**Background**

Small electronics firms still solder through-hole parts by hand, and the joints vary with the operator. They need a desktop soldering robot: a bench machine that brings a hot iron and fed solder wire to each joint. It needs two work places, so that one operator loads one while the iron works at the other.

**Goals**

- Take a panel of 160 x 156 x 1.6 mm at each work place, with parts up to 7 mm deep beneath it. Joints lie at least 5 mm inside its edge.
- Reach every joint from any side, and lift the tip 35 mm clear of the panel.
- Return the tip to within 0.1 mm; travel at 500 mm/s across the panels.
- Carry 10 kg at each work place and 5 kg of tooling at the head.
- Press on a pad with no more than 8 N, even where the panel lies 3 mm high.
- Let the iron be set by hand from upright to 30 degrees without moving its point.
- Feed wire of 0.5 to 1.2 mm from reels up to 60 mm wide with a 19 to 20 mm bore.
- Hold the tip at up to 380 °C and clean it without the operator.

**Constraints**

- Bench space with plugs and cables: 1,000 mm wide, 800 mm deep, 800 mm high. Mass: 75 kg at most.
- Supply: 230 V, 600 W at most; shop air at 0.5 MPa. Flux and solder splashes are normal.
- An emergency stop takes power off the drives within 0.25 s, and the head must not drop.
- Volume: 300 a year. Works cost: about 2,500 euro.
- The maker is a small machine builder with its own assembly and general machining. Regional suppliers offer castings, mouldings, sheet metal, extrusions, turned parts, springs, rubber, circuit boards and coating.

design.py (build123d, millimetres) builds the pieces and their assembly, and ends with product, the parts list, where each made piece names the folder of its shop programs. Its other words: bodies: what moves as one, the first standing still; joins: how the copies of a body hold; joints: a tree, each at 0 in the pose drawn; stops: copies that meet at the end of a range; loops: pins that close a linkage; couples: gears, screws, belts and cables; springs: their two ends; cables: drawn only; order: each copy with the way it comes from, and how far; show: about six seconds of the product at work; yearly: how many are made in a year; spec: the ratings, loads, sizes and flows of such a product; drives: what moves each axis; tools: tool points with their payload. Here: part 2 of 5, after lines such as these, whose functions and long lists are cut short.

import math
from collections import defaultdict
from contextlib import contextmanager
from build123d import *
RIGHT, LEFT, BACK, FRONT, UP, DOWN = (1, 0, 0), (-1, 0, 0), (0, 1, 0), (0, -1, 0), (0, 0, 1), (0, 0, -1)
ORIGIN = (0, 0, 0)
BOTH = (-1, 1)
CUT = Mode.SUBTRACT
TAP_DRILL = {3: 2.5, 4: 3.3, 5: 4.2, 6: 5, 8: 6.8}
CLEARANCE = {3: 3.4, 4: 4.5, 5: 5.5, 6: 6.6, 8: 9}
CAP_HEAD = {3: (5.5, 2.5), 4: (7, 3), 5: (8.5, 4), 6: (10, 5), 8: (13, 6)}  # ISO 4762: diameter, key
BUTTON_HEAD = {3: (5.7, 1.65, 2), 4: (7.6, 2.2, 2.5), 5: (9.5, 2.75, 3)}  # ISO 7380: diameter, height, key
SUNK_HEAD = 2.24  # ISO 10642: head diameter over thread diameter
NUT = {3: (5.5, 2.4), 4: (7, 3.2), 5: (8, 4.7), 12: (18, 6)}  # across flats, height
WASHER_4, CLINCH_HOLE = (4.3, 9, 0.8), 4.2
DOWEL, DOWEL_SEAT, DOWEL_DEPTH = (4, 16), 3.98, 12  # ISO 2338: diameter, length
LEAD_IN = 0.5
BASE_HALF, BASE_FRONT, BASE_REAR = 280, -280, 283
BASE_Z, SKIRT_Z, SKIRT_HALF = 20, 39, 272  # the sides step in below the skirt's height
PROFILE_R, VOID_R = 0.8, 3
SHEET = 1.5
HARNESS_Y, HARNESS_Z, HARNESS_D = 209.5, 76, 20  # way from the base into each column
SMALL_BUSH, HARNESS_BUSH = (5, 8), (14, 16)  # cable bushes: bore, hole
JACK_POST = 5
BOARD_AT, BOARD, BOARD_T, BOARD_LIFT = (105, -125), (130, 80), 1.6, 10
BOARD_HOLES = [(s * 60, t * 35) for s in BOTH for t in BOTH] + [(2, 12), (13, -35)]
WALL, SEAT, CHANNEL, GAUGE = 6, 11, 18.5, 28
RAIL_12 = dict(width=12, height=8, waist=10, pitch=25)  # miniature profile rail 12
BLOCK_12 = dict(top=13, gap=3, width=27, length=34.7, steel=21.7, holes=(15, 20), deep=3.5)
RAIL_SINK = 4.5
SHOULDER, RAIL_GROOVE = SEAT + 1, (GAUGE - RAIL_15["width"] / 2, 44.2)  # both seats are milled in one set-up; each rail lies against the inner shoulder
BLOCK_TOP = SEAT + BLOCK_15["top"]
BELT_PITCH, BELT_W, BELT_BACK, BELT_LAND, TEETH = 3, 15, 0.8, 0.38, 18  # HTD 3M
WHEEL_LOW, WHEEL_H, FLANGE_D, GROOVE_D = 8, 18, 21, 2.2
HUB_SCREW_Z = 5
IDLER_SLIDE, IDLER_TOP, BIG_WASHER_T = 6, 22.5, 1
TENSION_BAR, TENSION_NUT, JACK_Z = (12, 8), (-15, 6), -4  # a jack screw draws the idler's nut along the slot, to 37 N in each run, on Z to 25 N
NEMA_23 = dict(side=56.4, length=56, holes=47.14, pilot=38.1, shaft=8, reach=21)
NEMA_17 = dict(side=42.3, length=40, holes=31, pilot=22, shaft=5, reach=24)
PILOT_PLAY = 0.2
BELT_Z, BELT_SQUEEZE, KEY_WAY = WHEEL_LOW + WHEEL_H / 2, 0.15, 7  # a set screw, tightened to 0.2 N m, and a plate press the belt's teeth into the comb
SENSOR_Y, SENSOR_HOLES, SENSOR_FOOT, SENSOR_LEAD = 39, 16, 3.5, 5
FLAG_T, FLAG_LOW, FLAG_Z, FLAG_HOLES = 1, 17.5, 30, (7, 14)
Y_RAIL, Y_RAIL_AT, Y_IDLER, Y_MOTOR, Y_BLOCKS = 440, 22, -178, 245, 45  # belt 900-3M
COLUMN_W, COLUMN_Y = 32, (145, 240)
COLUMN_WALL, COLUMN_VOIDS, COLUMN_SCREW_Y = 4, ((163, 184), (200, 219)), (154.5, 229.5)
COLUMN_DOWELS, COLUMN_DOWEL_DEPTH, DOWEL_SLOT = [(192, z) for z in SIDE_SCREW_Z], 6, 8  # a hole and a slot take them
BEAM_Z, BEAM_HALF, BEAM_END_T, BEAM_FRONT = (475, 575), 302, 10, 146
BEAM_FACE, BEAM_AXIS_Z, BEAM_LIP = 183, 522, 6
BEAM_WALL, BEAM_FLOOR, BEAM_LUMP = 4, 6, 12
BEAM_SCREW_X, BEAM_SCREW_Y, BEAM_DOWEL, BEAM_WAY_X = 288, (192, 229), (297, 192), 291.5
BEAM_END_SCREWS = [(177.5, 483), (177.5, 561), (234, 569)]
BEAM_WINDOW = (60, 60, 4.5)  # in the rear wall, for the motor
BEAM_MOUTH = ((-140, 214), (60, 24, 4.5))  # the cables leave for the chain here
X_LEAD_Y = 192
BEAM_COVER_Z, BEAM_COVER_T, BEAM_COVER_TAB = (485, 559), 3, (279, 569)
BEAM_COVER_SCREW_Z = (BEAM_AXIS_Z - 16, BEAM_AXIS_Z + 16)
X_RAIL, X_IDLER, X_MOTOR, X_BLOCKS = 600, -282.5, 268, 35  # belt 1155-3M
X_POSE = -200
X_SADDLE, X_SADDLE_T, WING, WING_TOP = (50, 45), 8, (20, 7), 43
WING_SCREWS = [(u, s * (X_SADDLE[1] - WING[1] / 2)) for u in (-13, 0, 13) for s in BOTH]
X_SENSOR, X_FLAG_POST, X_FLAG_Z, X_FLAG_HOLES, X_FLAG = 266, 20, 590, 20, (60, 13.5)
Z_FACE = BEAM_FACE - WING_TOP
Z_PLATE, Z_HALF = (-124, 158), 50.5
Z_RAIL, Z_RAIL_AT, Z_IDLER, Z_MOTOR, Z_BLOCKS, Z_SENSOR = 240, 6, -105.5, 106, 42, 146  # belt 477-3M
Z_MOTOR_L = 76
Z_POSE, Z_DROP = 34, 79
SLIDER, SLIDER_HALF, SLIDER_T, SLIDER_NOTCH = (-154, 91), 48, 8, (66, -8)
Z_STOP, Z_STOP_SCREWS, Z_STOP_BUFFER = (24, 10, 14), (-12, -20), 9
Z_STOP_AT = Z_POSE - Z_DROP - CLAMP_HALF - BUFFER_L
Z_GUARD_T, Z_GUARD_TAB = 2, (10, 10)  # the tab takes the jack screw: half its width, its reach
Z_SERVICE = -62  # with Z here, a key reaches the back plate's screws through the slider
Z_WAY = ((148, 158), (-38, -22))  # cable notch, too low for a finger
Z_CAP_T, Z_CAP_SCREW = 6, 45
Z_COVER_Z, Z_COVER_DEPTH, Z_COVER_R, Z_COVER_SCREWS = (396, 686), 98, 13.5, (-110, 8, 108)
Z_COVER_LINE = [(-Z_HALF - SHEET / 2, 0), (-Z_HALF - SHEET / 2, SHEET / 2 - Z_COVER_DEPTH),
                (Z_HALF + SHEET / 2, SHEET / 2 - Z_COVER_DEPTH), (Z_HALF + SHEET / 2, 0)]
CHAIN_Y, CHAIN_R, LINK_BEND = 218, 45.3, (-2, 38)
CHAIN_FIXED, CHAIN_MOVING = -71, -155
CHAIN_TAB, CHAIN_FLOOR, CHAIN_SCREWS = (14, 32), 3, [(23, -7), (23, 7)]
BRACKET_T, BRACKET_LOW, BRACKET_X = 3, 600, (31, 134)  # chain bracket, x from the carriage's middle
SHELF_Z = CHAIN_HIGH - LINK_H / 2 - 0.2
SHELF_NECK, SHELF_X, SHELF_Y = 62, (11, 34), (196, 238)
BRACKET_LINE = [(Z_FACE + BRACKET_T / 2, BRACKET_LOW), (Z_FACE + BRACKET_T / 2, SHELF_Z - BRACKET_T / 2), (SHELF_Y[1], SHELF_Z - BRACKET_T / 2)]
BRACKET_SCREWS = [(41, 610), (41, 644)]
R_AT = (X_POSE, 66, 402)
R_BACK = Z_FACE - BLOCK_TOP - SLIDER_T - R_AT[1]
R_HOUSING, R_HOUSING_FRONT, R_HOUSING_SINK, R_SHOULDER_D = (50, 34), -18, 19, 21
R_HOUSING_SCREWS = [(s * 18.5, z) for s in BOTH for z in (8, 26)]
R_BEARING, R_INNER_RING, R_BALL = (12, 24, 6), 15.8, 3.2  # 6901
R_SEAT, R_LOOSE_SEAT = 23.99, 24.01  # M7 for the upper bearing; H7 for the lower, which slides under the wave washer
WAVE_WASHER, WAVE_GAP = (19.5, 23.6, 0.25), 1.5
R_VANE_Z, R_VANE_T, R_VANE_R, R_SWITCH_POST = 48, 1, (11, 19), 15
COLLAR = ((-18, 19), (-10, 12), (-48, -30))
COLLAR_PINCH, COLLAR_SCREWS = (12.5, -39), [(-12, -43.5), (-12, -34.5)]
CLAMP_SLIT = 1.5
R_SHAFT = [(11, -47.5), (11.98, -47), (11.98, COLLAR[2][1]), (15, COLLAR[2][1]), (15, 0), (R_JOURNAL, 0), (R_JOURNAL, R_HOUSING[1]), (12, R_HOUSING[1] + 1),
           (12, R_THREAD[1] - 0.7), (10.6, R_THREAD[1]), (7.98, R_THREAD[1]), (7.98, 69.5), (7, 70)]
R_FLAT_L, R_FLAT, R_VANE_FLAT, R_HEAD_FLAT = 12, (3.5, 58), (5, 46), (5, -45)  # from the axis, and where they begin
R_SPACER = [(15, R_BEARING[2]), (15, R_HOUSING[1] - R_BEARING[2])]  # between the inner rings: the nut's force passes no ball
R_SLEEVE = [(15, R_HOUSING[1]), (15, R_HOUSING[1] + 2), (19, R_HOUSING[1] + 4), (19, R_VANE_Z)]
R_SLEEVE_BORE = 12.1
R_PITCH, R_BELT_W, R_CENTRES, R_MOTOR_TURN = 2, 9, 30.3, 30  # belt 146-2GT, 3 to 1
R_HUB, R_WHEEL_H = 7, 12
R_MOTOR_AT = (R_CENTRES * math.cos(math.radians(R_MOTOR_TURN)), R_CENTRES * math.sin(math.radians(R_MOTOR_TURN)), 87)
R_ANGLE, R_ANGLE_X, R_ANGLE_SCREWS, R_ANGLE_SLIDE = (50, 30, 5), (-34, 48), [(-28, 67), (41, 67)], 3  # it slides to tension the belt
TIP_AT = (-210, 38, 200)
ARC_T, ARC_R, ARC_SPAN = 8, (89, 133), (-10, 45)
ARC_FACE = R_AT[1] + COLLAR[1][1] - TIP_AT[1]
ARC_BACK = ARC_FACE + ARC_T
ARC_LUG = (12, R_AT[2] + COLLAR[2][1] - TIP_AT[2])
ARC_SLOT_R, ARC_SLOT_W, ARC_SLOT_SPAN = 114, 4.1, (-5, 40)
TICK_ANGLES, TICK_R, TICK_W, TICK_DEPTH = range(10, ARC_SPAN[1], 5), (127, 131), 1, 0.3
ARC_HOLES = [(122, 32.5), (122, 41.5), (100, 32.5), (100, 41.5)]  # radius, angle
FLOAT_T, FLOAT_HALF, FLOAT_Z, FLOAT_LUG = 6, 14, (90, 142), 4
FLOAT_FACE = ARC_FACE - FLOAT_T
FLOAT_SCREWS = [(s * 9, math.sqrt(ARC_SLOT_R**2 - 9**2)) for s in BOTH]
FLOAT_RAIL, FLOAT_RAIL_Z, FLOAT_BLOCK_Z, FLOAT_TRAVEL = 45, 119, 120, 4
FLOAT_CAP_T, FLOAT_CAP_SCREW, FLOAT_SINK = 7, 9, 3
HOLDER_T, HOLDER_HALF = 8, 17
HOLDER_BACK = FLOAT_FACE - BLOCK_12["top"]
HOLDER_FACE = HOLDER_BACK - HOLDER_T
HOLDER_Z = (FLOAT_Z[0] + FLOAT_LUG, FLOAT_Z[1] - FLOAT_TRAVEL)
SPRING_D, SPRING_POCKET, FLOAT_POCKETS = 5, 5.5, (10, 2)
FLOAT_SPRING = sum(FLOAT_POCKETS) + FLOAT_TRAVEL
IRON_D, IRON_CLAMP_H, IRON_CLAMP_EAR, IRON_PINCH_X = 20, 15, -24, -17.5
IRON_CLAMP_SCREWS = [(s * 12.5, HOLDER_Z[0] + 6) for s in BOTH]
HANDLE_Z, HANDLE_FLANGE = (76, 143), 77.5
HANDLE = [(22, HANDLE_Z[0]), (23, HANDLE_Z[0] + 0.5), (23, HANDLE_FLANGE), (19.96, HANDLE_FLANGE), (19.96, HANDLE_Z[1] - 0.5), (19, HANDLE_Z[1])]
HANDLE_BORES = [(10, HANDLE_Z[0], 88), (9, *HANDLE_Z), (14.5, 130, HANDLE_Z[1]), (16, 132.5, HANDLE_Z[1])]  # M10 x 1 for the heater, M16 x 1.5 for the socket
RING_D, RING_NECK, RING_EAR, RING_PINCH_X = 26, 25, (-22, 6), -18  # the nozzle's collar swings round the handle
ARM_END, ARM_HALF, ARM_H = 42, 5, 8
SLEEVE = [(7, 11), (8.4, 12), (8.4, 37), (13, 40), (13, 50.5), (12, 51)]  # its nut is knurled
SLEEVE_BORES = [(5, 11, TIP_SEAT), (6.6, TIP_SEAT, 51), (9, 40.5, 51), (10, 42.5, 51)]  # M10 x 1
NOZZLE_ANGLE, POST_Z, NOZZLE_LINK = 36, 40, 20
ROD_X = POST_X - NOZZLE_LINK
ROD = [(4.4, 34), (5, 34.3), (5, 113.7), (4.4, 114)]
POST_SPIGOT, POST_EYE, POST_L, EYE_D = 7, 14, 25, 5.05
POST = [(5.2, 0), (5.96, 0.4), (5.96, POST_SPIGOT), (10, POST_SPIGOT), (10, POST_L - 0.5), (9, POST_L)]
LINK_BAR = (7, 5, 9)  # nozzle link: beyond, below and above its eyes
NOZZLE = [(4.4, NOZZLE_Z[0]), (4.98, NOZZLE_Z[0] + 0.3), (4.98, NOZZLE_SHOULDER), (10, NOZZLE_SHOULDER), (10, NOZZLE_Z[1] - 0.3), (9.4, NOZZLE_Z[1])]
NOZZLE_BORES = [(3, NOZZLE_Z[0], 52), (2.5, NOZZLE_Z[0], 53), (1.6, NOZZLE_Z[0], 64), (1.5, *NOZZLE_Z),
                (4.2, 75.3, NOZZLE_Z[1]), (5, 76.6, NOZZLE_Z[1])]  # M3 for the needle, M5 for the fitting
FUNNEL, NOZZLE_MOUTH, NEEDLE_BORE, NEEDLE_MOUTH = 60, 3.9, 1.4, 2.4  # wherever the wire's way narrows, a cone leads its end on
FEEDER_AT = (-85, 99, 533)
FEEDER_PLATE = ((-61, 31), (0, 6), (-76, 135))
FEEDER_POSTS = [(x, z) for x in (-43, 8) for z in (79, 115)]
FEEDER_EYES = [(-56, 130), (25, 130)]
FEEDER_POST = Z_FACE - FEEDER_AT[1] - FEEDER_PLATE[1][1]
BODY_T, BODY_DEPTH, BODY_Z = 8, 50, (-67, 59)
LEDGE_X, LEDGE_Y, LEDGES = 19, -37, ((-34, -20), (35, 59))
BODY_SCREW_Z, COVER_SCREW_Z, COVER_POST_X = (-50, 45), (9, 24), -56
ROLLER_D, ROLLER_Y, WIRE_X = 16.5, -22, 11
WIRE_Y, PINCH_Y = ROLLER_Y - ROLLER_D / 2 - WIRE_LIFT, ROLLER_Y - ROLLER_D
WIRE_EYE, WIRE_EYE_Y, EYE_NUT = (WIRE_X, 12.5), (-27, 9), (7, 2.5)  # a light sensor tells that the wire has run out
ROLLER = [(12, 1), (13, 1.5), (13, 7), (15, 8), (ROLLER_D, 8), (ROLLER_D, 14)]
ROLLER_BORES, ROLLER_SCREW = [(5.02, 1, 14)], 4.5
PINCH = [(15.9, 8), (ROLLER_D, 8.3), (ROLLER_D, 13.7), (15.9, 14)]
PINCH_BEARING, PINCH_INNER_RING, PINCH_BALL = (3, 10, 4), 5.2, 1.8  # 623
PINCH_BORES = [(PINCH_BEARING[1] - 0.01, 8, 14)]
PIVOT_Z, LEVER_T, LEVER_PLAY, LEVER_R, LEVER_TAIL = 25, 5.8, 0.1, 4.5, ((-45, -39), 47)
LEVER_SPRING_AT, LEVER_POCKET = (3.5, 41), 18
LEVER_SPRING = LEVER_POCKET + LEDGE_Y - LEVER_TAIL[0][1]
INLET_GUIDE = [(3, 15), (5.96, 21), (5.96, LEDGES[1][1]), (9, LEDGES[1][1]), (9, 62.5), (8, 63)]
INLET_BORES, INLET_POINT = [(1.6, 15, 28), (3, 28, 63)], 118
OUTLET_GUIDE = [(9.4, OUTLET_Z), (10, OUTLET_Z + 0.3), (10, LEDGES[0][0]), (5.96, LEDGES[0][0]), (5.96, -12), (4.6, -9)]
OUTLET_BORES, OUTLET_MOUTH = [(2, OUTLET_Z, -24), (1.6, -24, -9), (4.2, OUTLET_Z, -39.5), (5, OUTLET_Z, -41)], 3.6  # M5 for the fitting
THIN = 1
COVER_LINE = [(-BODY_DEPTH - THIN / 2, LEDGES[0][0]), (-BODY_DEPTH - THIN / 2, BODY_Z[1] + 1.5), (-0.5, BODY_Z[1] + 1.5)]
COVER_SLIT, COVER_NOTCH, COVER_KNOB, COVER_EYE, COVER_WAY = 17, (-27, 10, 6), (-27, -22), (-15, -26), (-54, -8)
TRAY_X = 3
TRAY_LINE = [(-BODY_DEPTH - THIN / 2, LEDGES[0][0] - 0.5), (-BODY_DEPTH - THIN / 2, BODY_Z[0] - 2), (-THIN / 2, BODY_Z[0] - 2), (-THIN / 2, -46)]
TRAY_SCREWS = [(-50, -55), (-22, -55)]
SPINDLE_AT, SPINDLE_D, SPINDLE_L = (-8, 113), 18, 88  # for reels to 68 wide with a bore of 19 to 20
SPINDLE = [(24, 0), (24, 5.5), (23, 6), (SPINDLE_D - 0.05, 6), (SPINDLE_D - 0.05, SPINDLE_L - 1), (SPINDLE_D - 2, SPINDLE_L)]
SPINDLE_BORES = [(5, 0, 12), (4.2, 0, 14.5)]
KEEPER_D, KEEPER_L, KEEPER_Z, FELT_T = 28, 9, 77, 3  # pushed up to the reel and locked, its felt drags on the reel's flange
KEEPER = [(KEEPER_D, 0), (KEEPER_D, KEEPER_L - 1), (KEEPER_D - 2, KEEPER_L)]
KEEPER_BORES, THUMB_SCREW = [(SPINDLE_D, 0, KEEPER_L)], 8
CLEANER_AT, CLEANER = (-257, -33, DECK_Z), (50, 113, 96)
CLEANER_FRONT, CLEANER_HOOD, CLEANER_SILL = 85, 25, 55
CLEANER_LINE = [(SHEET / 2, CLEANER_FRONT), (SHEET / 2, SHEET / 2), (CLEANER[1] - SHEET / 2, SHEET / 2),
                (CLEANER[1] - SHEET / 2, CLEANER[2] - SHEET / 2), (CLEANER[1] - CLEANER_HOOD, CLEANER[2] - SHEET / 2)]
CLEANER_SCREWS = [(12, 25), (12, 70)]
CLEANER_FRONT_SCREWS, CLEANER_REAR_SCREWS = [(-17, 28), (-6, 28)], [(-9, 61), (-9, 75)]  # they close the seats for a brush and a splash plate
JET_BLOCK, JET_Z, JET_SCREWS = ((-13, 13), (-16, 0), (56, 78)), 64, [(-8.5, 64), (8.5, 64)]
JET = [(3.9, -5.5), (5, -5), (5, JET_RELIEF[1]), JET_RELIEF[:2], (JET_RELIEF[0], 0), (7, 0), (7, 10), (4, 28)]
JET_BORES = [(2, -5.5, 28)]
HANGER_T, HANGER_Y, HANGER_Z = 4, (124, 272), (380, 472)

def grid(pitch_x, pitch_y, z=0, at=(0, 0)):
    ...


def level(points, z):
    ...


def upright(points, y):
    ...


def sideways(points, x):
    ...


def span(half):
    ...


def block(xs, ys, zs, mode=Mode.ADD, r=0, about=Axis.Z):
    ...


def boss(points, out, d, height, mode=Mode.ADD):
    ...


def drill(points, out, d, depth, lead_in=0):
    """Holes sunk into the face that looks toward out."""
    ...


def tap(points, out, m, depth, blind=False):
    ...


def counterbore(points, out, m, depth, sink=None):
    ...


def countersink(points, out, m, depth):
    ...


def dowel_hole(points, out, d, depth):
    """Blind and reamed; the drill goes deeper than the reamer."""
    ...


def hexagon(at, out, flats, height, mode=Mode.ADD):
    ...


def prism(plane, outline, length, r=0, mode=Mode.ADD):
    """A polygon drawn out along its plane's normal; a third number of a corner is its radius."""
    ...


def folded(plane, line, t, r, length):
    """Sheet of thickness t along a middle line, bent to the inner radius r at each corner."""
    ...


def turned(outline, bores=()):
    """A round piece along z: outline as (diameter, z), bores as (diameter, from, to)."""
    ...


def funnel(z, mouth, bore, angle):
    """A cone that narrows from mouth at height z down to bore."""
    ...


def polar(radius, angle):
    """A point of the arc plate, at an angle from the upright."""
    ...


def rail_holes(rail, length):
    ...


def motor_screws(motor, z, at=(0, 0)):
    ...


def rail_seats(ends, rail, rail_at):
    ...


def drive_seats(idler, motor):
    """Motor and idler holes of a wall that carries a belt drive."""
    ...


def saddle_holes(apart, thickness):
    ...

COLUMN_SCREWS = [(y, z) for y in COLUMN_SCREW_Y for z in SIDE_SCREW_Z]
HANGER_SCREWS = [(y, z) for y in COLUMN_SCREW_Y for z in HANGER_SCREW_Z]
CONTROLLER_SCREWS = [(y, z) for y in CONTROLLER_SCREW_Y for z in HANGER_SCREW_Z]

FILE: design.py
# Bridge


def make_right_column():
    outer = BASE_HALF + COLUMN_W
    with BuildPart() as column:
        block((BASE_HALF, outer), COLUMN_Y, (SKIRT_Z, BEAM_Z[0]), r=1.5)
        for void in COLUMN_VOIDS:
            block((BASE_HALF + COLUMN_WALL, outer - COLUMN_WALL), void, (SKIRT_Z, BEAM_Z[0]), CUT, VOID_R)
        counterbore(sideways(COLUMN_SCREWS, outer), RIGHT, 8, COLUMN_W)
        drill([(BASE_HALF, HARNESS_Y, HARNESS_Z)], LEFT, HARNESS_BUSH[1], COLUMN_WALL + VOID_R)
        hole, (y, z) = COLUMN_DOWELS
        dowel_hole([(BASE_HALF, *hole)], LEFT, DOWEL[0], COLUMN_DOWEL_DEPTH)
        block((BASE_HALF, BASE_HALF + COLUMN_DOWEL_DEPTH), (y - DOWEL[0] / 2, y + DOWEL[0] / 2), (z - DOWEL_SLOT / 2, z + DOWEL_SLOT / 2), CUT, DOWEL[0] / 2 - 0.25, Axis.X)
        tap([(BEAM_SCREW_X, y, BEAM_Z[0]) for y in BEAM_SCREW_Y], UP, 6, 17, blind=True)
        drill([(*BEAM_DOWEL, BEAM_Z[0])], UP, DOWEL_SEAT, DOWEL_DEPTH, LEAD_IN)
    return column.part


def make_left_column():
    with BuildPart() as column:
        add(mirror(make_right_column(), Plane.YZ, mode=Mode.PRIVATE))
        tap(sideways(HANGER_SCREWS, -BASE_HALF - COLUMN_W), LEFT, 4, 11, blind=True)
    return column.part


BEAM_FRAME = Plane((0, BEAM_FACE, BEAM_AXIS_Z), x_dir=RIGHT, z_dir=FRONT)
X_SENSOR_Y = Z_FACE + X_FLAG_POST + FLAG_T / 2


def in_beam(y, z):
    """A place of the machine's section in the beam's own y and z."""
    return (z - BEAM_AXIS_Z, BEAM_FACE - y)


def beam_profile():
    (low, rear), (high, front) = in_beam(COLUMN_Y[1], BEAM_Z[0]), in_beam(BEAM_FRONT, BEAM_Z[1])
    section = [(low, SHOULDER), (low, rear), (high, rear), (high, front), (high - BEAM_LIP, front), (high - BEAM_LIP, SHOULDER),
               (CHANNEL, SHOULDER), (CHANNEL, WALL), (-CHANNEL, WALL), (-CHANNEL, SHOULDER)]
    void = [(low + BEAM_FLOOR, 0), (low + BEAM_FLOOR, rear + BEAM_WALL), (high - BEAM_LUMP, rear + BEAM_WALL), (high - BEAM_LUMP, rear + BEAM_LUMP),
            (high - BEAM_WALL, rear + BEAM_LUMP), (high - BEAM_WALL, 0)]
    with BuildPart() as profile:
        prism(Plane.YZ.offset(-BEAM_HALF), section, 2 * BEAM_HALF, PROFILE_R)
        prism(Plane.YZ.offset(-BEAM_HALF), void, 2 * BEAM_HALF, 1.5, CUT)
    return profile.part


def make_beam():
    (low, rear), (high, _) = in_beam(COLUMN_Y[1], BEAM_Z[0]), in_beam(BEAM_FRONT, BEAM_Z[1])
    with BuildPart() as beam:
        add(beam_profile())
        rail_seats(span(BEAM_HALF), X_RAIL, 0)
        drive_seats(X_IDLER, X_MOTOR)
        long, wide, r = BEAM_WINDOW
        block((X_MOTOR - long / 2, X_MOTOR + long / 2), span(wide / 2), (rear, rear + BEAM_WALL), CUT, r)
        drill([(X_POSE, high, BELT_Z)], BACK, KEY_WAY, BEAM_LIP)  # for the key of the belt clamp
        for s in BOTH:
            screws = [(s * BEAM_SCREW_X, BEAM_FACE - y) for y in BEAM_SCREW_Y]
            drill(upright(screws, low), FRONT, CLEARANCE[6], BEAM_FLOOR)
            drill(upright(screws, high), BACK, 11, BEAM_LUMP)  # the key reaches the screws through these
            drill([(s * BEAM_DOWEL[0], low, BEAM_FACE - BEAM_DOWEL[1])], FRONT, 4, BEAM_FLOOR, LEAD_IN)
            drill([(s * BEAM_WAY_X, low, BEAM_FACE - HARNESS_Y)], FRONT, HARNESS_BUSH[1], BEAM_FLOOR)
            tap([(s * BEAM_HALF, *in_beam(y, z)) for y, z in BEAM_END_SCREWS], (s, 0, 0), 4, 8, blind=True)
            tap([(s * X_SENSOR + k * SENSOR_HOLES / 2, high, BEAM_FACE - X_SENSOR_Y) for k in BOTH], BACK, 3, BEAM_LIP)
            drill([(s * X_SENSOR, high, BEAM_FACE - X_LEAD_Y)], BACK, SMALL_BUSH[1], BEAM_WALL)  # switch lead
        tap([(CHAIN_FIXED - u, high, BEAM_FACE - CHAIN_Y + v) for u, v in CHAIN_SCREWS], BACK, 3, BEAM_WALL)
        (x, y), (long, wide, r) = BEAM_MOUTH
        block((x - long / 2, x + long / 2), (high - BEAM_WALL, high), (BEAM_FACE - y - wide / 2, BEAM_FACE - y + wide / 2), CUT, r, Axis.Y)
    return beam.part


def make_beam_end_plate():
    with BuildPart() as plate:
        block((0, BEAM_END_T), (BEAM_FRONT, COLUMN_Y[1]), BEAM_Z)
        drill(sideways(BEAM_END_SCREWS, BEAM_END_T), RIGHT, CLEARANCE[4], BEAM_END_T)
        drill([(BEAM_END_T, BEAM_FACE - JACK_Z, BEAM_AXIS_Z)], RIGHT, CLEARANCE[3], BEAM_END_T)  # for the jack screw
        tap([(BEAM_END_T / 2, BEAM_FRONT, z) for z in BEAM_COVER_SCREW_Z], FRONT, 3, 7, blind=True)
    return plate.part


BEAM_COVER_SCREWS = [(s * (BEAM_HALF + BEAM_END_T / 2), z) for s in BOTH for z in BEAM_COVER_SCREW_Z]


def make_beam_cover():
    end = BEAM_HALF + BEAM_END_T
    half = [(end, BEAM_COVER_Z[0]), (end, BEAM_COVER_TAB[1]), BEAM_COVER_TAB, (BEAM_COVER_TAB[0], BEAM_COVER_Z[1])]
    with BuildPart() as cover:
        prism(Plane.XZ, half + [(-x, z) for x, z in half[::-1]], BEAM_COVER_T, 1)
        drill(upright(BEAM_COVER_SCREWS, 0), BACK, CLEARANCE[3], BEAM_COVER_T)
    return cover.part


def make_x_saddle():
    top = BLOCK_TOP + X_SADDLE_T
    with BuildPart() as saddle:
        block(span(X_SADDLE[0]), span(X_SADDLE[1]), (BLOCK_TOP, top))
        for s in BOTH:  # the wings pass the edges of the beam's cover
            block(span(WING[0]), (s * X_SADDLE[1], s * (X_SADDLE[1] - WING[1])), (top, WING_TOP))
        saddle_holes(X_BLOCKS, X_SADDLE_T)
        tap(level(WING_SCREWS, WING_TOP), UP, 4, WING_TOP - BLOCK_TOP)
    return saddle.part


def make_x_flag():
    with BuildPart() as flag:
        block(span(X_FLAG[0] / 2), (0, FLAG_T), (5 - X_FLAG[1], 5), r=1, about=Axis.Y)
        drill(grid(X_FLAG_HOLES, 0), FRONT, CLEARANCE[3], FLAG_T)
    return flag.part


def make_controller_hanger():
    with BuildPart() as hanger:
        block((0, HANGER_T), HANGER_Y, HANGER_Z, r=3, about=Axis.X)
        countersink(sideways(HANGER_SCREWS, 0), LEFT, 4, HANGER_T)
        drill(sideways(CONTROLLER_SCREWS, 0), LEFT, CLEARANCE[4], HANGER_T)
    return hanger.part


# Z unit

Z_FRAME = Plane((X_POSE, Z_FACE, BEAM_AXIS_Z), x_dir=UP, z_dir=FRONT)


def make_z_back_plate():
    with BuildPart() as plate:
        block(Z_PLATE, span(Z_HALF), (0, SHOULDER))
        block(Z_PLATE, span(CHANNEL), (WALL, SHOULDER), CUT)
        prism(Plane.XY, [(Z_WAY[0][0], Z_WAY[1][0], 4.5), (Z_WAY[0][1], Z_WAY[1][0]), (Z_WAY[0][1], Z_WAY[1][1]), (Z_WAY[0][0], Z_WAY[1][1], 4.5)], SHOULDER, mode=CUT)
        rail_seats(Z_PLATE, Z_RAIL, Z_RAIL_AT)
        drive_seats(Z_IDLER, Z_MOTOR)
        drill([(v, u, WALL) for u, v in WING_SCREWS], UP, CLEARANCE[4], WALL)
        tap([(Z_STOP_AT + u, 0, WALL) for u in Z_STOP_SCREWS], UP, 4, WALL)
        tap(grid(0, X_FLAG_HOLES, WALL, (X_FLAG_Z - BEAM_AXIS_Z, 0)), UP, 3, WALL)
        tap(grid(SENSOR_HOLES, 0, SEAT, (Z_SENSOR, SENSOR_Y)), UP, 3, SEAT)
        drill([(Z_SENSOR, SENSOR_Y, SEAT)], UP, SENSOR_LEAD + 0.5, SEAT)
        tap([(z - BEAM_AXIS_Z, -x, SEAT) for x, z in BRACKET_SCREWS], UP, 4, SEAT)
        for u, out in zip(Z_PLATE, (LEFT, RIGHT)):
            tap(grid(0, 2 * Z_CAP_SCREW, SEAT / 2, (u, 0)), out, 3, 7, blind=True)
        for s in BOTH:
            tap([(u, s * Z_HALF, SEAT / 2) for u in Z_COVER_SCREWS], (0, s, 0), 3, 6, blind=True)
    return plate.part


def make_z_slider():
    top, (low, high), (step, notch) = BLOCK_TOP + SLIDER_T, SLIDER, SLIDER_NOTCH
    r_level = R_AT[2] - BEAM_AXIS_Z - Z_POSE
    with BuildPart() as slider:
        prism(Plane.XY.offset(BLOCK_TOP), [(low, -SLIDER_HALF), (step, -SLIDER_HALF), (step, notch, 7), (high, notch), (high, SLIDER_HALF), (low, SLIDER_HALF)], SLIDER_T, 2)
        saddle_holes(Z_BLOCKS, SLIDER_T)
        tap([(r_level + z, -x, top) for x, z in R_HOUSING_SCREWS + R_ANGLE_SCREWS], UP, 4, SLIDER_T)
        tap(grid(0, SENSOR_HOLES, top, (r_level + R_VANE_Z + R_VANE_T / 2, 0)), UP, 3, SLIDER_T)
        tap([(high, SENSOR_Y - v, FLAG_Z) for v in FLAG_HOLES], RIGHT, 3, 7, blind=True)
        drill([(v - Z_POSE - Z_SERVICE, u, top) for u, v in WING_SCREWS if v < 0 or u > notch], UP, 5.5, SLIDER_T)
    return slider.part


def make_z_stop():
    long, wide, high = Z_STOP
    with BuildPart() as stop_block:
        block((-long, 0), span(wide / 2), (0, high), r=1)
        drill([(u, 0, high) for u in Z_STOP_SCREWS], UP, CLEARANCE[4], high)
        tap([(0, 0, Z_STOP_BUFFER)], RIGHT, 3, 6, blind=True)
    return stop_block.part


def make_z_guard():  # keeps fingers from the idler
    half = [(Z_HALF - 0.3, 1 - BLOCK_TOP), (Z_HALF - 0.3, 0), (Z_GUARD_TAB[0], 0), Z_GUARD_TAB]
    with BuildPart() as guard:
        prism(Plane.XY.offset(-Z_GUARD_T), half + [(-x, y) for x, y in half[::-1]], Z_GUARD_T, 1)
        drill([(0, -JACK_Z, 0)], UP, CLEARANCE[3], Z_GUARD_T)
        countersink(grid(2 * Z_CAP_SCREW, 0, -Z_GUARD_T, (0, -SEAT / 2)), DOWN, 3, Z_GUARD_T)
    return guard.part


Z_BUFFER_Y = -BLOCK_TOP - SLIDER_T / 2


def make_z_cap():
    half, front = Z_HALF - 0.2, SHEET + 0.2 - Z_COVER_DEPTH
    with BuildPart() as cap:
        prism(Plane.XY, [(-half, 0), (-half, front, Z_COVER_R), (half, front, Z_COVER_R), (half, 0)], Z_CAP_T)
        counterbore(grid(2 * Z_CAP_SCREW, 0, Z_CAP_T, (0, -SEAT / 2)), UP, 3, Z_CAP_T)
        tap([(0, Z_BUFFER_Y, Z_CAP_T)], UP, 3, Z_CAP_T)
    return cap.part


def make_z_cover():
    with BuildPart() as cover:
        folded(Plane.XY.offset(Z_COVER_Z[0] - BEAM_AXIS_Z), Z_COVER_LINE, SHEET, Z_COVER_R, Z_COVER_Z[1] - Z_COVER_Z[0])
        for s in BOTH:
            drill([(s * (Z_HALF + SHEET), -SEAT / 2, u) for u in Z_COVER_SCREWS], (s, 0, 0), CLEARANCE[3], SHEET)
    return cover.part


POST_SCREWS = [(FEEDER_AT[0] - X_POSE + x, FEEDER_AT[2] + z) for x, z in FEEDER_POSTS]
CHAIN_END_SCREWS = [(CHAIN_MOVING - X_POSE - u, CHAIN_Y + v) for u, v in CHAIN_SCREWS]


def make_chain_bracket():
    bend = (SHELF_Z - 3 * BRACKET_T, SHELF_Z)
    with BuildPart() as bracket:
        folded(Plane.YZ.offset(SHELF_X[0]), BRACKET_LINE, BRACKET_T, BRACKET_T, BRACKET_X[1] - SHELF_X[0])
        block((SHELF_X[0], BRACKET_X[0]), (Z_FACE, SHELF_Y[0]), (BRACKET_LOW, SHELF_Z), CUT)
        block((SHELF_NECK, BRACKET_X[1]), (Z_FACE, SHELF_Y[1]), bend, CUT)
        prism(Plane.XY.offset(bend[0]), [(SHELF_NECK, SHELF_Y[0] - 20), (SHELF_NECK, SHELF_Y[1]), (SHELF_X[1] + 6, SHELF_Y[1]), (SHELF_X[1] + 6, SHELF_Y[0] + 2)], 3 * BRACKET_T, mode=CUT)
        drill(upright(BRACKET_SCREWS + POST_SCREWS, Z_FACE), FRONT, CLEARANCE[4], BRACKET_T)
        tap(level(CHAIN_END_SCREWS, SHELF_Z), UP, 3, BRACKET_T)
    return bracket.part


# R unit


def make_r_housing():
    width = R_BEARING[2]
    with BuildPart() as housing:
        block(span(R_HOUSING[0] / 2), (R_HOUSING_FRONT, R_BACK), (0, R_HOUSING[1]), r=2)
        drill([ORIGIN], DOWN, R_SHOULDER_D, R_HOUSING[1])
        drill([ORIGIN], DOWN, R_LOOSE_SEAT, width + WAVE_GAP, LEAD_IN)
        drill([(0, 0, R_HOUSING[1])], UP, R_SEAT, width, LEAD_IN)
        counterbore(upright(R_HOUSING_SCREWS, R_HOUSING_FRONT), FRONT, 4, R_BACK - R_HOUSING_FRONT, R_HOUSING_SINK)
    return housing.part


def make_r_shaft():
    with BuildPart() as shaft:
        turned(R_SHAFT)
        for depth, start in (R_FLAT, R_VANE_FLAT, R_HEAD_FLAT):
            block(span(7), (-7, -depth), (start, start + R_FLAT_L), CUT)
    return shaft.part


def make_r_spacer():
    with BuildPart() as spacer:
        turned(R_SPACER, [(R_SLEEVE_BORE, R_SPACER[0][1], R_SPACER[-1][1])])
    return spacer.part


def make_r_sleeve():
    with BuildPart() as sleeve:
        turned(R_SLEEVE, [(R_SLEEVE_BORE, R_HOUSING[1], R_VANE_Z)])
    return sleeve.part


def make_r_vane():
    with BuildPart() as vane:
        with BuildSketch():
            Circle(R_VANE_R[1])
            Rectangle(2 * R_VANE_R[1], 3 * R_VANE_R[1], align=(Align.MIN, Align.CENTER), mode=Mode.INTERSECT)  # half a turn: it tells which way home is
            Circle(R_VANE_R[0])
            Circle(R_BEARING[0] / 2 + 0.1, mode=CUT)
            with Locations((0, -R_VANE_FLAT[0] - 0.1)):
                Rectangle(8, 2, align=(Align.CENTER, Align.MAX))
        extrude(amount=R_VANE_T)
    return vane.part


def make_r_motor_angle():
    (long, short, wall), (x, y, top) = R_ANGLE, R_MOTOR_AT
    section = [(R_BACK, 0), (R_BACK - long, 0), (R_BACK - long, -wall), (R_BACK - wall, -wall), (R_BACK - wall, -short), (R_BACK, -short)]
    with BuildPart() as angle:
        prism(Plane.YZ.offset(R_ANGLE_X[0]), section, R_ANGLE_X[1] - R_ANGLE_X[0])
        drill([(x, y, 0)], UP, NEMA_17["pilot"] + PILOT_PLAY, wall, LEAD_IN)
        drill(motor_screws(NEMA_17, 0, (x, y)), UP, CLEARANCE[3], wall)
        with BuildSketch(Plane.XZ.offset(-R_BACK)):
            with Locations(*[(u, z - top) for u, z in R_ANGLE_SCREWS]):
                RectangleRounded(CLEARANCE[4] + R_ANGLE_SLIDE, CLEARANCE[4], 2)
        extrude(amount=wall, mode=CUT)
    return angle.part


def make_shaft_clamp():
    xs, ys, zs = COLLAR
    with BuildPart() as clamp:
        block(xs, ys, zs, r=1.5)
        drill([(0, 0, zs[1])], UP, R_BEARING[0], zs[1] - zs[0], LEAD_IN)
        tap(upright([COLLAR_PINCH], ys[1]), BACK, 4, ys[1])
        counterbore(upright([COLLAR_PINCH], ys[0]), FRONT, 4, -ys[0])
        tap(upright(COLLAR_SCREWS, ys[1]), BACK, 4, 10, blind=True)
        tap([(0, ys[0], COLLAR_PINCH[1])], FRONT, 3, -ys[0])  # a set screw on the shaft's flat clocks the head
        block((0, xs[1]), span(CLAMP_SLIT / 2), zs, CUT)
    return clamp.part


# Soldering head

LUG_SCREWS = [(R_AT[0] - TIP_AT[0] + x, R_AT[2] - TIP_AT[2] + z) for x, z in COLLAR_SCREWS]
FLOAT_RAIL_SCREWS = [(0, FLOAT_RAIL_Z + u) for u in rail_holes(RAIL_12, FLOAT_RAIL)]
FLOAT_BLOCK_SCREWS = [p[:2] for p in grid(*BLOCK_12["holes"][::-1], 0, (0, FLOAT_BLOCK_Z))]
FLOAT_CAP_SCREWS = [(s * FLOAT_CAP_SCREW, ARC_FACE - FLOAT_T / 2) for s in BOTH]
FLOAT_SPRING_Y = HOLDER_BACK - HOLDER_T / 2


def make_arc_plate():
    inner, outer = ARC_R
    with BuildPart() as plate:
        with BuildSketch(Plane.XZ.offset(-ARC_BACK)) as outline:
            Circle(outer)
            Circle(inner, mode=CUT)
            Polygon((0, 0), polar(2 * outer, ARC_SPAN[1]), polar(2 * outer, ARC_SPAN[0]), align=None, mode=Mode.INTERSECT)
            with Locations((0, ARC_LUG[1])):
                Rectangle(2 * ARC_LUG[0], ARC_LUG[1] - ARC_SLOT_R, align=(Align.CENTER, Align.MAX))
            roots = outline.vertices().filter_by(lambda v: abs(abs(v.X) - ARC_LUG[0]) < 0.01 and v.Y < outer)
            corners = [v for v in outline.vertices() if v not in roots]
            fillet(roots, 5)
            fillet([outline.vertices().sort_by_distance(v)[0] for v in corners], 2)
            with BuildLine(mode=Mode.PRIVATE) as slot:
                CenterArc((0, 0), ARC_SLOT_R, 90 - ARC_SLOT_SPAN[1], ARC_SLOT_SPAN[1] - ARC_SLOT_SPAN[0])
            SlotArc(slot.wire(), ARC_SLOT_W, mode=CUT)
        extrude(amount=ARC_T)
        with BuildSketch(Plane.XZ.offset(-ARC_FACE)):  # the scale of the iron's tilt
            for angle in TICK_ANGLES:
                with Locations(polar(sum(TICK_R) / 2, angle)):
                    SlotCenterToCenter(TICK_R[1] - TICK_R[0], TICK_W, rotation=90 - angle)
        extrude(amount=-TICK_DEPTH, mode=CUT)
        drill(upright(LUG_SCREWS, ARC_FACE), FRONT, CLEARANCE[4], ARC_T)
        tap(upright([polar(*hole) for hole in ARC_HOLES], ARC_FACE), FRONT, 3, ARC_T)
    return plate.part


def make_float_base():
    with BuildPart() as base:
        block(span(FLOAT_HALF), (FLOAT_FACE, ARC_FACE), FLOAT_Z)
        block(span(FLOAT_HALF), (HOLDER_FACE + 1, FLOAT_FACE), (FLOAT_Z[0], HOLDER_Z[0]))  # the lower stop
        tap(upright(FLOAT_SCREWS, FLOAT_FACE), FRONT, 4, FLOAT_T)
        tap(upright(FLOAT_RAIL_SCREWS, FLOAT_FACE), FRONT, 3, FLOAT_T)
        tap(level(FLOAT_CAP_SCREWS, FLOAT_Z[1]), UP, 3, 8, blind=True)
    return base.part


def make_float_cap():
    with BuildPart() as cap:
        block(span(FLOAT_HALF), (HOLDER_FACE - 1, ARC_FACE), (0, FLOAT_CAP_T), r=1)
        drill(level(FLOAT_CAP_SCREWS, FLOAT_CAP_T), UP, CLEARANCE[3], FLOAT_CAP_T)
        drill([(0, FLOAT_SPRING_Y, 0)], DOWN, SPRING_POCKET, FLOAT_POCKETS[1])
    return cap.part


def make_float_plate():
    with BuildPart() as plate:
        block(span(HOLDER_HALF), (HOLDER_FACE, HOLDER_BACK), HOLDER_Z, r=1.5, about=Axis.Y)
        counterbore(upright(FLOAT_BLOCK_SCREWS, HOLDER_FACE), FRONT, 3, HOLDER_T, FLOAT_SINK)
        counterbore(upright(IRON_CLAMP_SCREWS, HOLDER_BACK), BACK, 3, HOLDER_T)
        drill([(0, FLOAT_SPRING_Y, HOLDER_Z[1])], UP, SPRING_POCKET, FLOAT_POCKETS[0])
    return plate.part


IRON_PINCH = (IRON_PINCH_X, HOLDER_Z[0] + IRON_CLAMP_H / 2)
ROD_SCREW_Z = HANDLE_FLANGE + ARM_H / 2


def make_iron_clamp():
    low, high, half = HOLDER_Z[0], HOLDER_Z[0] + IRON_CLAMP_H, HOLDER_FACE
    with BuildPart() as clamp:
        block((IRON_CLAMP_EAR, HOLDER_HALF), span(half), (low, high), r=1.5)
        drill([(0, 0, low)], DOWN, IRON_D, IRON_CLAMP_H, LEAD_IN)
        tap(upright([IRON_PINCH], half), BACK, 4, half)
        counterbore(upright([IRON_PINCH], -half), FRONT, 4, half)
        tap(upright(IRON_CLAMP_SCREWS, half), BACK, 3, 6.5, blind=True)
        block((IRON_CLAMP_EAR, 0), span(CLAMP_SLIT / 2), (low, high), CUT)
    return clamp.part


def make_nozzle_collar():
    (low, high), (ear, half) = (HANDLE_FLANGE, HOLDER_Z[0] - 0.1), RING_EAR
    with BuildPart() as collar:
        with BuildSketch(Plane.XY.offset(low)) as outline:
            Circle(RING_D / 2)
            Rectangle(-ear, 2 * half, align=(Align.MAX, Align.CENTER))
            Rectangle(ARM_END, 2 * ARM_HALF, align=(Align.MIN, Align.CENTER))
            fillet(outline.vertices().filter_by(lambda v: abs(v.X) < RING_D / 2), 3.5)
            fillet(outline.vertices().filter_by(lambda v: v.X < ear + 0.1 or v.X > ARM_END - 0.1), 1)
        extrude(amount=ARM_H)
        boss([(0, 0, low)], UP, RING_NECK, high - low)  # the neck ends under the iron clamp
        drill([(0, 0, low)], DOWN, IRON_D, high - low, LEAD_IN)
        drill([(ROD_X, 0, low + ARM_H)], UP, EYE_D, ARM_H)
        tap([(ARM_END, 0, ROD_SCREW_Z)], RIGHT, 3, ARM_END - ROD_X)
        tap([(RING_PINCH_X, half, ROD_SCREW_Z)], BACK, 3, half)
        drill([(RING_PINCH_X, -half, ROD_SCREW_Z)], FRONT, CLEARANCE[3], half)
        block((ear, 0), span(CLAMP_SLIT / 2), (low, high), CUT)
    return collar.part


FLOAT_WIRE, LEVER_WIRE = 0.5, 0.7


def make_float_spring():
    with BuildPart() as spring:
        turned([(SPRING_D, 0), (SPRING_D, FLOAT_SPRING)], [(SPRING_D - 2 * FLOAT_WIRE, 0, FLOAT_SPRING)])
    return spring.part


def make_iron_handle():
    with BuildPart() as handle:
        turned(HANDLE, HANDLE_BORES)
    return handle.part


def make_tip_sleeve():
    with BuildPart() as sleeve:
        turned(SLEEVE, SLEEVE_BORES)
    return sleeve.part


def make_nozzle_rod():
    with BuildPart() as rod:
        turned(ROD)
    return rod.part


POST_BORES = [(3, POST_EYE, POST_L)]


def make_swivel_post():
    with BuildPart() as post:
        turned(POST, POST_BORES)
        drill([(5, 0, POST_EYE)], RIGHT, EYE_D, 10)
    return post.part


def make_nozzle_link():
    beyond, below, above = LINK_BAR
    with BuildPart() as link:
        block(span(NOZZLE_LINK / 2 + beyond), (0, POST_SPIGOT), (-below, above), r=1.5, about=Axis.Y)
        drill(grid(NOZZLE_LINK, 0), FRONT, 6, POST_SPIGOT, 0.3)
        tap(grid(NOZZLE_LINK, 0, above, (0, POST_SPIGOT / 2)), UP, 3, above)
    return link.part

def make_wire_nozzle():
    with BuildPart() as nozzle:
        turned(NOZZLE, NOZZLE_BORES)
        funnel(NOZZLE_BORES[4][1], NOZZLE_MOUTH, NOZZLE_BORES[3][0], FUNNEL)
    return nozzle.part


# Wire feeder

BODY_SCREWS = [(-BODY_T / 2, z) for z in BODY_SCREW_Z]
COVER_SCREWS = [(x, z) for x in (-BODY_T / 2, COVER_POST_X) for z in COVER_SCREW_Z]
FEED_MOTOR_SCREWS = [p[:2] for p in motor_screws(NEMA_17, 0, (ROLLER_Y, 0))]
GUIDE_SCREWS = [(WIRE_Y, LEDGES[0][0] + 7), (WIRE_Y, LEDGES[1][1] - 7)]


def make_feeder_plate():
    back = FEEDER_PLATE[1][1]
    with BuildPart() as plate:
        block(*FEEDER_PLATE, r=2, about=Axis.Y)
        drill(upright(FEEDER_POSTS + BODY_SCREWS + FEEDER_EYES, 0), FRONT, CLEARANCE[4], back)
        drill(upright([SPINDLE_AT, WIRE_EYE], 0), FRONT, CLEARANCE[5], back)
        drill(upright(TRAY_SCREWS, 0), FRONT, CLEARANCE[3], back)
        tap(upright(COVER_SCREWS[2:], 0), FRONT, 3, back)
    return plate.part


def make_feeder_body():
    with BuildPart() as body:
        block((-BODY_T, 0), (-BODY_DEPTH, 0), BODY_Z)
        for zs in LEDGES:
            block((0, LEDGE_X), (LEDGE_Y, 0), zs)
        drill([(0, ROLLER_Y, 0)], RIGHT, NEMA_17["pilot"] + PILOT_PLAY, BODY_T)
        counterbore(sideways(FEED_MOTOR_SCREWS, 0), RIGHT, 3, BODY_T)
        tap([(0, PINCH_Y, PIVOT_Z)], RIGHT, 4, BODY_T)
        drill([(WIRE_X, WIRE_Y, LEDGES[0][0])], DOWN, 6, LEDGES[0][1] - LEDGES[0][0], LEAD_IN)
        drill([(WIRE_X, WIRE_Y, LEDGES[1][1])], UP, 6, LEDGES[1][1] - LEDGES[1][0], LEAD_IN)
        tap(sideways(GUIDE_SCREWS, LEDGE_X), RIGHT, 3, LEDGE_X - WIRE_X)
        drill(upright([LEVER_SPRING_AT], LEDGE_Y), FRONT, SPRING_POCKET, LEVER_POCKET)
        tap(upright(BODY_SCREWS, 0), BACK, 4, 12, blind=True)
        tap(upright(COVER_SCREWS[:2], -BODY_DEPTH), FRONT, 3, 6, blind=True)
    return body.part


def make_drive_roller():
    with BuildPart() as roller:
        turned(ROLLER, ROLLER_BORES)
        tap([(0, 7, ROLLER_SCREW)], BACK, 3, 7)
    return roller.part


def make_pinch_roller():
    with BuildPart() as roller:
        turned(PINCH, PINCH_BORES)
    return roller.part


PINCH_BEARING_X = WIRE_X - PINCH_BEARING[2] / 2


def make_pinch_lever():
    (front, rear), top = LEVER_TAIL
    near, far = PINCH_Y - LEVER_R, PINCH_Y + LEVER_R
    with BuildPart() as lever:
        prism(Plane.YZ, [(near, -LEVER_R, 4), (far, -LEVER_R, 4), (far, PIVOT_Z + 3, 3), (rear, PIVOT_Z + 9, 5), (rear, top), (front, top, 2),
                         (front, PIVOT_Z + 6, 5), (near, PIVOT_Z - 6, 5)], LEVER_T)
        boss([(LEVER_T, PINCH_Y, 0)], RIGHT, 5, PINCH_BEARING_X - LEVER_T)  # bears on the inner ring
        tap([(PINCH_BEARING_X, PINCH_Y, 0)], RIGHT, 3, PINCH_BEARING_X)
        drill([(LEVER_T, PINCH_Y, PIVOT_Z)], RIGHT, EYE_D, LEVER_T)
    return lever.part


def make_lever_spring():
    with BuildPart() as spring:
        turned([(SPRING_D, 0), (SPRING_D, LEVER_SPRING)], [(SPRING_D - 2 * LEVER_WIRE, 0, LEVER_SPRING)])
    return spring.part


def make_inlet_guide():
    with BuildPart() as guide:
        turned(INLET_GUIDE, INLET_BORES)
        (fine, _, step), (wide, *_) = INLET_BORES
        funnel(step, wide, fine, INLET_POINT)  # the drill's cone leads the wire's end on
    return guide.part


def make_outlet_guide():
    with BuildPart() as guide:
        turned(OUTLET_GUIDE, OUTLET_BORES)
        funnel(OUTLET_GUIDE[-1][1], OUTLET_MOUTH, OUTLET_BORES[1][0], FUNNEL)
    return guide.part


def make_feeder_cover():
    left, face = FEEDER_PLATE[0][0], -BODY_DEPTH - THIN
    x, wide, high = COVER_NOTCH
    with BuildPart() as cover:
        folded(Plane.YZ.offset(left), COVER_LINE, THIN, THIN, -left)
        drill(upright(COVER_SCREWS + [COVER_KNOB, COVER_EYE], face), FRONT, CLEARANCE[3], THIN)
        block((left + 6, -4), (face, -BODY_DEPTH), (COVER_SLIT - 0.6, COVER_SLIT + 0.6), CUT)
        block((x - wide / 2, x + wide / 2), (face, -BODY_DEPTH), (COVER_LINE[0][1], COVER_LINE[0][1] + high), CUT)
        drill([(*COVER_WAY, COVER_LINE[2][1] + THIN / 2)], UP, SMALL_BUSH[1], THIN)
    return cover.part


def make_feeder_tray():
    left = FEEDER_PLATE[0][0]
    with BuildPart() as tray:
        folded(Plane.YZ.offset(left), TRAY_LINE, THIN, THIN, TRAY_X - left)
        block((-BODY_T - 1, TRAY_X), (-4, 0), (TRAY_LINE[2][1] - THIN, TRAY_LINE[3][1]), CUT)
        drill(upright(TRAY_SCREWS, 0), BACK, CLINCH_HOLE, THIN)
    return tray.part


def make_spool_spindle():
    with BuildPart() as spindle:
        turned(SPINDLE, SPINDLE_BORES)
    return spindle.part


def make_spool_keeper():
    with BuildPart() as keeper:
        turned(KEEPER, KEEPER_BORES)
        tap([(KEEPER_D / 2, 0, KEEPER_L / 2)], RIGHT, 3, KEEPER_D / 2)
    return keeper.part


# Tip cleaner


def make_cleaner_body():
    half = CLEANER[0] / 2 - SHEET
    with BuildPart() as body:
        folded(Plane.YZ.offset(-half), CLEANER_LINE, SHEET, SHEET, 2 * half)
        drill(level(CLEANER_SCREWS, SHEET), UP, CLEARANCE[4], SHEET)
        drill([(0, 0, JET_Z)], FRONT, 7.5, SHEET)
        drill(upright(JET_SCREWS + CLEANER_FRONT_SCREWS, 0), FRONT, CLINCH_HOLE, SHEET)
        drill(upright(CLEANER_REAR_SCREWS, CLEANER[1]), BACK, CLINCH_HOLE, SHEET)
    return body.part


def make_cleaner_back_wall():
    _, depth, high = CLEANER
    with BuildPart() as wall:
        prism(Plane.YZ, [(0, 0), (depth, 0), (depth, high), (high - CLEANER_FRONT, high), (0, CLEANER_FRONT)], SHEET, 2 * SHEET)
    return wall.part


def make_cleaner_mouth_wall():
    _, depth, high = CLEANER
    hood = depth - CLEANER_HOOD
    with BuildPart() as wall:
        prism(Plane.YZ, [(0, 0), (depth, 0), (depth, high), (hood, high), (hood - 14, CLEANER_SILL), (22, CLEANER_SILL), (8, CLEANER_FRONT), (0, CLEANER_FRONT)], SHEET, 2 * SHEET)
    return wall.part


JET_VALVE_Y = JET_BLOCK[1][0] + 6


def make_jet_block():
    (_, (front, rear), (_, top)) = JET_BLOCK
    with BuildPart() as jet_block:
        block(*JET_BLOCK, r=1.5, about=Axis.Y)
        drill(upright(JET_SCREWS, front), FRONT, CLEARANCE[3], rear - front)
        tap([(0, rear, JET_Z)], BACK, 5, 7)
        drill([(0, rear, JET_Z)], BACK, TAP_DRILL[5], rear - JET_VALVE_Y + 2.5)
        tap([(0, JET_VALVE_Y, top)], UP, 5, 6)
        drill([(0, JET_VALVE_Y, top)], UP, TAP_DRILL[5], top - JET_Z)
    return jet_block.part


def make_air_jet():
    with BuildPart() as jet:
        turned(JET, JET_BORES)
    return jet.part


def make_stop_board():
    with BuildPart() as board:
        block(span(BOARD[0] / 2), span(BOARD[1] / 2), (0, BOARD_T))
        drill(level(BOARD_HOLES, BOARD_T), UP, 3.2, BOARD_T)
    return board.part


# Bought parts


def make_cap_screw(m, length):
    d, key = CAP_HEAD[m]
    with BuildPart() as screw:
        turned([(0.76 * m, -length), (m, 0.12 * m - length), (m, 0), (d, 0), (d, 0.9 * m), (0.9 * d, m)])
        hexagon((0, 0, m), DOWN, key, 0.55 * m, CUT)
    return screw.part


def make_button_screw(m, length):
    d, high, key = BUTTON_HEAD[m]
    with BuildPart() as screw:
        turned([(0.76 * m, -length), (m, 0.12 * m - length), (m, 0), (d, 0), (d, 0.15 * high), (0.85 * d, 0.55 * high), (0.5 * d, high)])
        hexagon((0, 0, high), DOWN, key, 0.6 * high, CUT)
    return screw.part


def make_countersunk_screw(m, length):
    with BuildPart() as screw:
        turned([(0.8 * m, -length), (m, 0.1 * m - length), (m, -(SUNK_HEAD - 1) * m / 2), (SUNK_HEAD * m, 0)])
        hexagon(ORIGIN, DOWN, BUTTON_HEAD[m][2], 0.45 * m, CUT)
    return screw.part


def make_set_screw(m, length):
    with BuildPart() as screw:
        turned([(0.76 * m, -length), (m, 0.12 * m - length), (m, 0)])
        hexagon(ORIGIN, DOWN, m / 2, m / 2, CUT)
    return screw.part


def make_nut(m):
    with BuildPart() as nut:
        hexagon(ORIGIN, UP, *NUT[m])
        drill([ORIGIN], DOWN, m, NUT[m][1])
    return nut.part


def make_ring(bore, outer, thickness):
    with BuildPart() as ring:
        turned([(outer, 0), (outer, thickness)], [(bore, 0, thickness)])
    return ring.part


def ball_row(bearing, ball, play=0, mode=Mode.ADD):
    bore, outer, width = bearing
    with Locations((0, 0, width / 2)):
        Torus((bore + outer) / 4, ball / 2 + play, mode=mode)


def make_outer_ring(bearing, inner_ring, ball):
    """The outer ring of a ball bearing, with its shields and its row of balls."""
    _, outer, width = bearing
    with BuildPart() as ring:
        turned([(outer, 0), (outer, width)], [(inner_ring + 0.1, 0, width), (outer - 2, 0, 0.3), (outer - 2, width - 0.3, width)])
        ball_row(bearing, ball)
    return ring.part


def make_inner_ring(bearing, inner_ring, ball):
    bore, _, width = bearing
    with BuildPart() as ring:
        turned([(inner_ring, 0), (inner_ring, width)], [(bore, 0, width)])
        ball_row(bearing, ball, 0.03, CUT)
    return ring.part


def make_clinch_nut():
    with BuildPart() as nut:
        turned([(CLINCH_HOLE, -0.9), (CLINCH_HOLE, 0), (6.3, 0), (6.3, 1.5)], [(3, -0.9, 1.5)])
    return nut.part


def make_dowel(d, length):
    with BuildPart() as dowel:
        turned([(0.8 * d, 0), (d, 0.1 * d), (d, length - 0.1 * d), (0.8 * d, length)])
    return dowel.part


def make_wave_washer():
    bore, outer, t = WAVE_WASHER
    with BuildPart() as washer:
        for half in (0, 180):
            for angle in range(half, half + 181, 15):
                z = (WAVE_GAP + 0.2 - t) * (1 - math.cos(math.radians(3 * angle))) / 2 - 0.1
                with BuildSketch(Plane.XZ.rotated((0, 0, angle))):
                    with Locations((bore / 2, z)):
                        Rectangle((outer - bore) / 2, t, align=Align.MIN)
            loft(ruled=True)
    return washer.part


STANDOFFS = {"Flag standoff": (X_FLAG_POST, 5), "Cover standoff": (BODY_DEPTH, 5), "Board standoff": (BOARD_LIFT, 4), "Jack post": (JACK_POST, 4.5),
             "Switch standoff": (R_SWITCH_POST, 5)}


def make_stud_standoff(length, stud):
    with BuildPart() as standoff:
        hexagon(ORIGIN, UP, 5.5 if length > 5 else 4.8, length)
        boss([ORIGIN], DOWN, 3, stud)
        drill([(0, 0, length)], UP, 3, min(8, length - 0.5))
    return standoff.part


def make_feeder_post():
    with BuildPart() as post:
        hexagon(ORIGIN, UP, 7, FEEDER_POST)
        drill([ORIGIN], DOWN, 4, FEEDER_POST)
    return post.part


def make_shoulder_screw():
    with BuildPart() as screw:
        turned([(4, -7), (4, 0), (5, 0), (5, 6), (8, 6), (8, 10)])
        hexagon((0, 0, 10), DOWN, 2.5, 2.5, CUT)
    return screw.part


def rail_section(rail, play=0):
    w, n, h = rail["width"] / 2 + play, rail["waist"] / 2 + play, rail["height"]
    half = [(w, 0), (w, 0.45 * h), (n, 0.58 * h), (n, 0.68 * h), (w, 0.8 * h), (w, h + play)]
    return half + [(-v, z) for v, z in half[::-1]]


def make_rail(rail, length):
    with BuildPart() as bar:
        prism(Plane.YZ.offset(-length / 2), rail_section(rail), length)
        with Locations(*[(u, 0, rail["height"]) for u in rail_holes(rail, length)]):
            CounterBoreHole(1.75, 3, RAIL_SINK)
    return bar.part


def make_block(rail, size):
    with BuildPart() as carriage:
        block(span(size["steel"] / 2), span(size["width"] / 2), (size["gap"], size["top"]))
        block(span(size["length"] / 2), span(size["width"] / 2 - 0.4), (size["gap"], size["top"] - 0.6))  # end caps and wipers
        prism(Plane.YZ.offset(-size["length"] / 2), rail_section(rail, 0.15), size["length"], mode=CUT)
        drill(grid(*size["holes"], size["top"]), UP, 3, size["deep"])
    return carriage.part


BRAKE_D, BRAKE_L = 56, 38
MOTOR_SOCKET, SMALL_SOCKET = (16, 10, 8), (16, 8, 5)  # the motors' keyed sockets: wide, long, deep or high


def make_axis_motor(brake=False):
    half, long, side = NEMA_23["side"] / 2, Z_MOTOR_L if brake else NEMA_23["length"], 1 if brake else -1
    with BuildPart() as motor:
        block(span(half), span(half), (-long, 0), r=4)
        for x, y, _ in grid(2 * half, 2 * half):  # room for the screws' heads
            block((x - 9.6, x + 9.6), (y - 9.6, y + 9.6), (-long, -5), CUT, 4.8)
        boss([ORIGIN], UP, NEMA_23["pilot"], 1.6)
        if brake:
            boss([(0, 0, -long)], DOWN, BRAKE_D, BRAKE_L)
        block((side * half, side * (half - MOTOR_SOCKET[2])), span(MOTOR_SOCKET[0] / 2), (2 - long, 2 - long + MOTOR_SOCKET[1]), CUT)
        drill(motor_screws(NEMA_23, 0), UP, 5.1, 5)
        drill([(0, 0, 1.6)], UP, NEMA_23["shaft"] + 0.2, 12)
    return motor.part


def make_small_motor():
    half, long = NEMA_17["side"] / 2, NEMA_17["length"]
    with BuildPart() as motor:
        block(span(half), span(half), (-long, 0))
        chamfer(motor.edges().filter_by(Axis.Z), 4.5)
        boss([ORIGIN], UP, NEMA_17["pilot"], 2)
        block((half, half + SMALL_SOCKET[2]), span(SMALL_SOCKET[0] / 2), (-long, SMALL_SOCKET[1] - long))
        drill(motor_screws(NEMA_17, 0), UP, 3, 4.5)
        drill([(0, 0, 2)], UP, NEMA_17["shaft"] + 0.2, 12.4)
    return motor.part


def make_motor_shaft(motor, flat):
    d, reach = motor["shaft"], motor["reach"]
    with BuildPart() as shaft:
        turned([(d, -10.2), (d, reach - 0.4), (d - 0.8, reach)])
        block(span(d), (d / 2 - 0.5, d), (reach - flat, reach), CUT)
    return shaft.part


def toothed_wheel(teeth=TEETH, pitch=BELT_PITCH, flange=FLANGE_D, low=WHEEL_LOW, high=WHEEL_H):
    radius, size = teeth * pitch / (2 * math.pi), pitch / BELT_PITCH
    with BuildSketch(Plane.XY.offset(low), mode=Mode.PRIVATE) as rim:
        Circle(radius - BELT_LAND * size)
        with PolarLocations(radius - 0.55 * size, teeth, 90):
            Circle(GROOVE_D * size / 2, mode=CUT)
    extrude(rim.sketch, amount=high)
    boss([(0, 0, low), (0, 0, low + high - 1)], UP, flange, 1)


def make_r_pulley(teeth, flange, hub, bore):
    with BuildPart() as pulley:
        toothed_wheel(teeth, R_PITCH, flange, R_HUB, R_WHEEL_H)
        boss([ORIGIN], UP, hub, R_HUB)
        drill([ORIGIN], DOWN, bore, R_HUB + R_WHEEL_H)
        drill([(0, hub / 2, R_HUB / 2)], BACK, 3, hub / 2)
        drill([(hub / 2, 0, R_HUB / 2)], RIGHT, 3, hub / 2)
    return pulley.part


def make_pulley():
    with BuildPart() as pulley:
        toothed_wheel()
        boss([(0, 0, WHEEL_LOW)], DOWN, 16, WHEEL_LOW - 2)
        drill([ORIGIN], DOWN, NEMA_23["shaft"], WHEEL_LOW + WHEEL_H)
        drill([(0, 8, HUB_SCREW_Z)], BACK, 3, 8)
        drill([(8, 0, HUB_SCREW_Z)], RIGHT, 3, 8)
    return pulley.part


def make_idler_wheel():
    with BuildPart() as wheel:
        toothed_wheel()
        drill([ORIGIN], DOWN, 11, WHEEL_LOW + WHEEL_H)
    return wheel.part


def make_idler_core():
    low = WALL + BIG_WASHER_T
    with BuildPart() as core:
        turned([(9, low), (9, WHEEL_LOW + 1), (10.9, WHEEL_LOW + 1), (10.9, IDLER_TOP)], [(5.1, low, IDLER_TOP)])
    return core.part


BELT_CENTRES = {"X": X_MOTOR - X_IDLER, "Y": Y_MOTOR - Y_IDLER, "Z": Z_MOTOR - Z_IDLER}
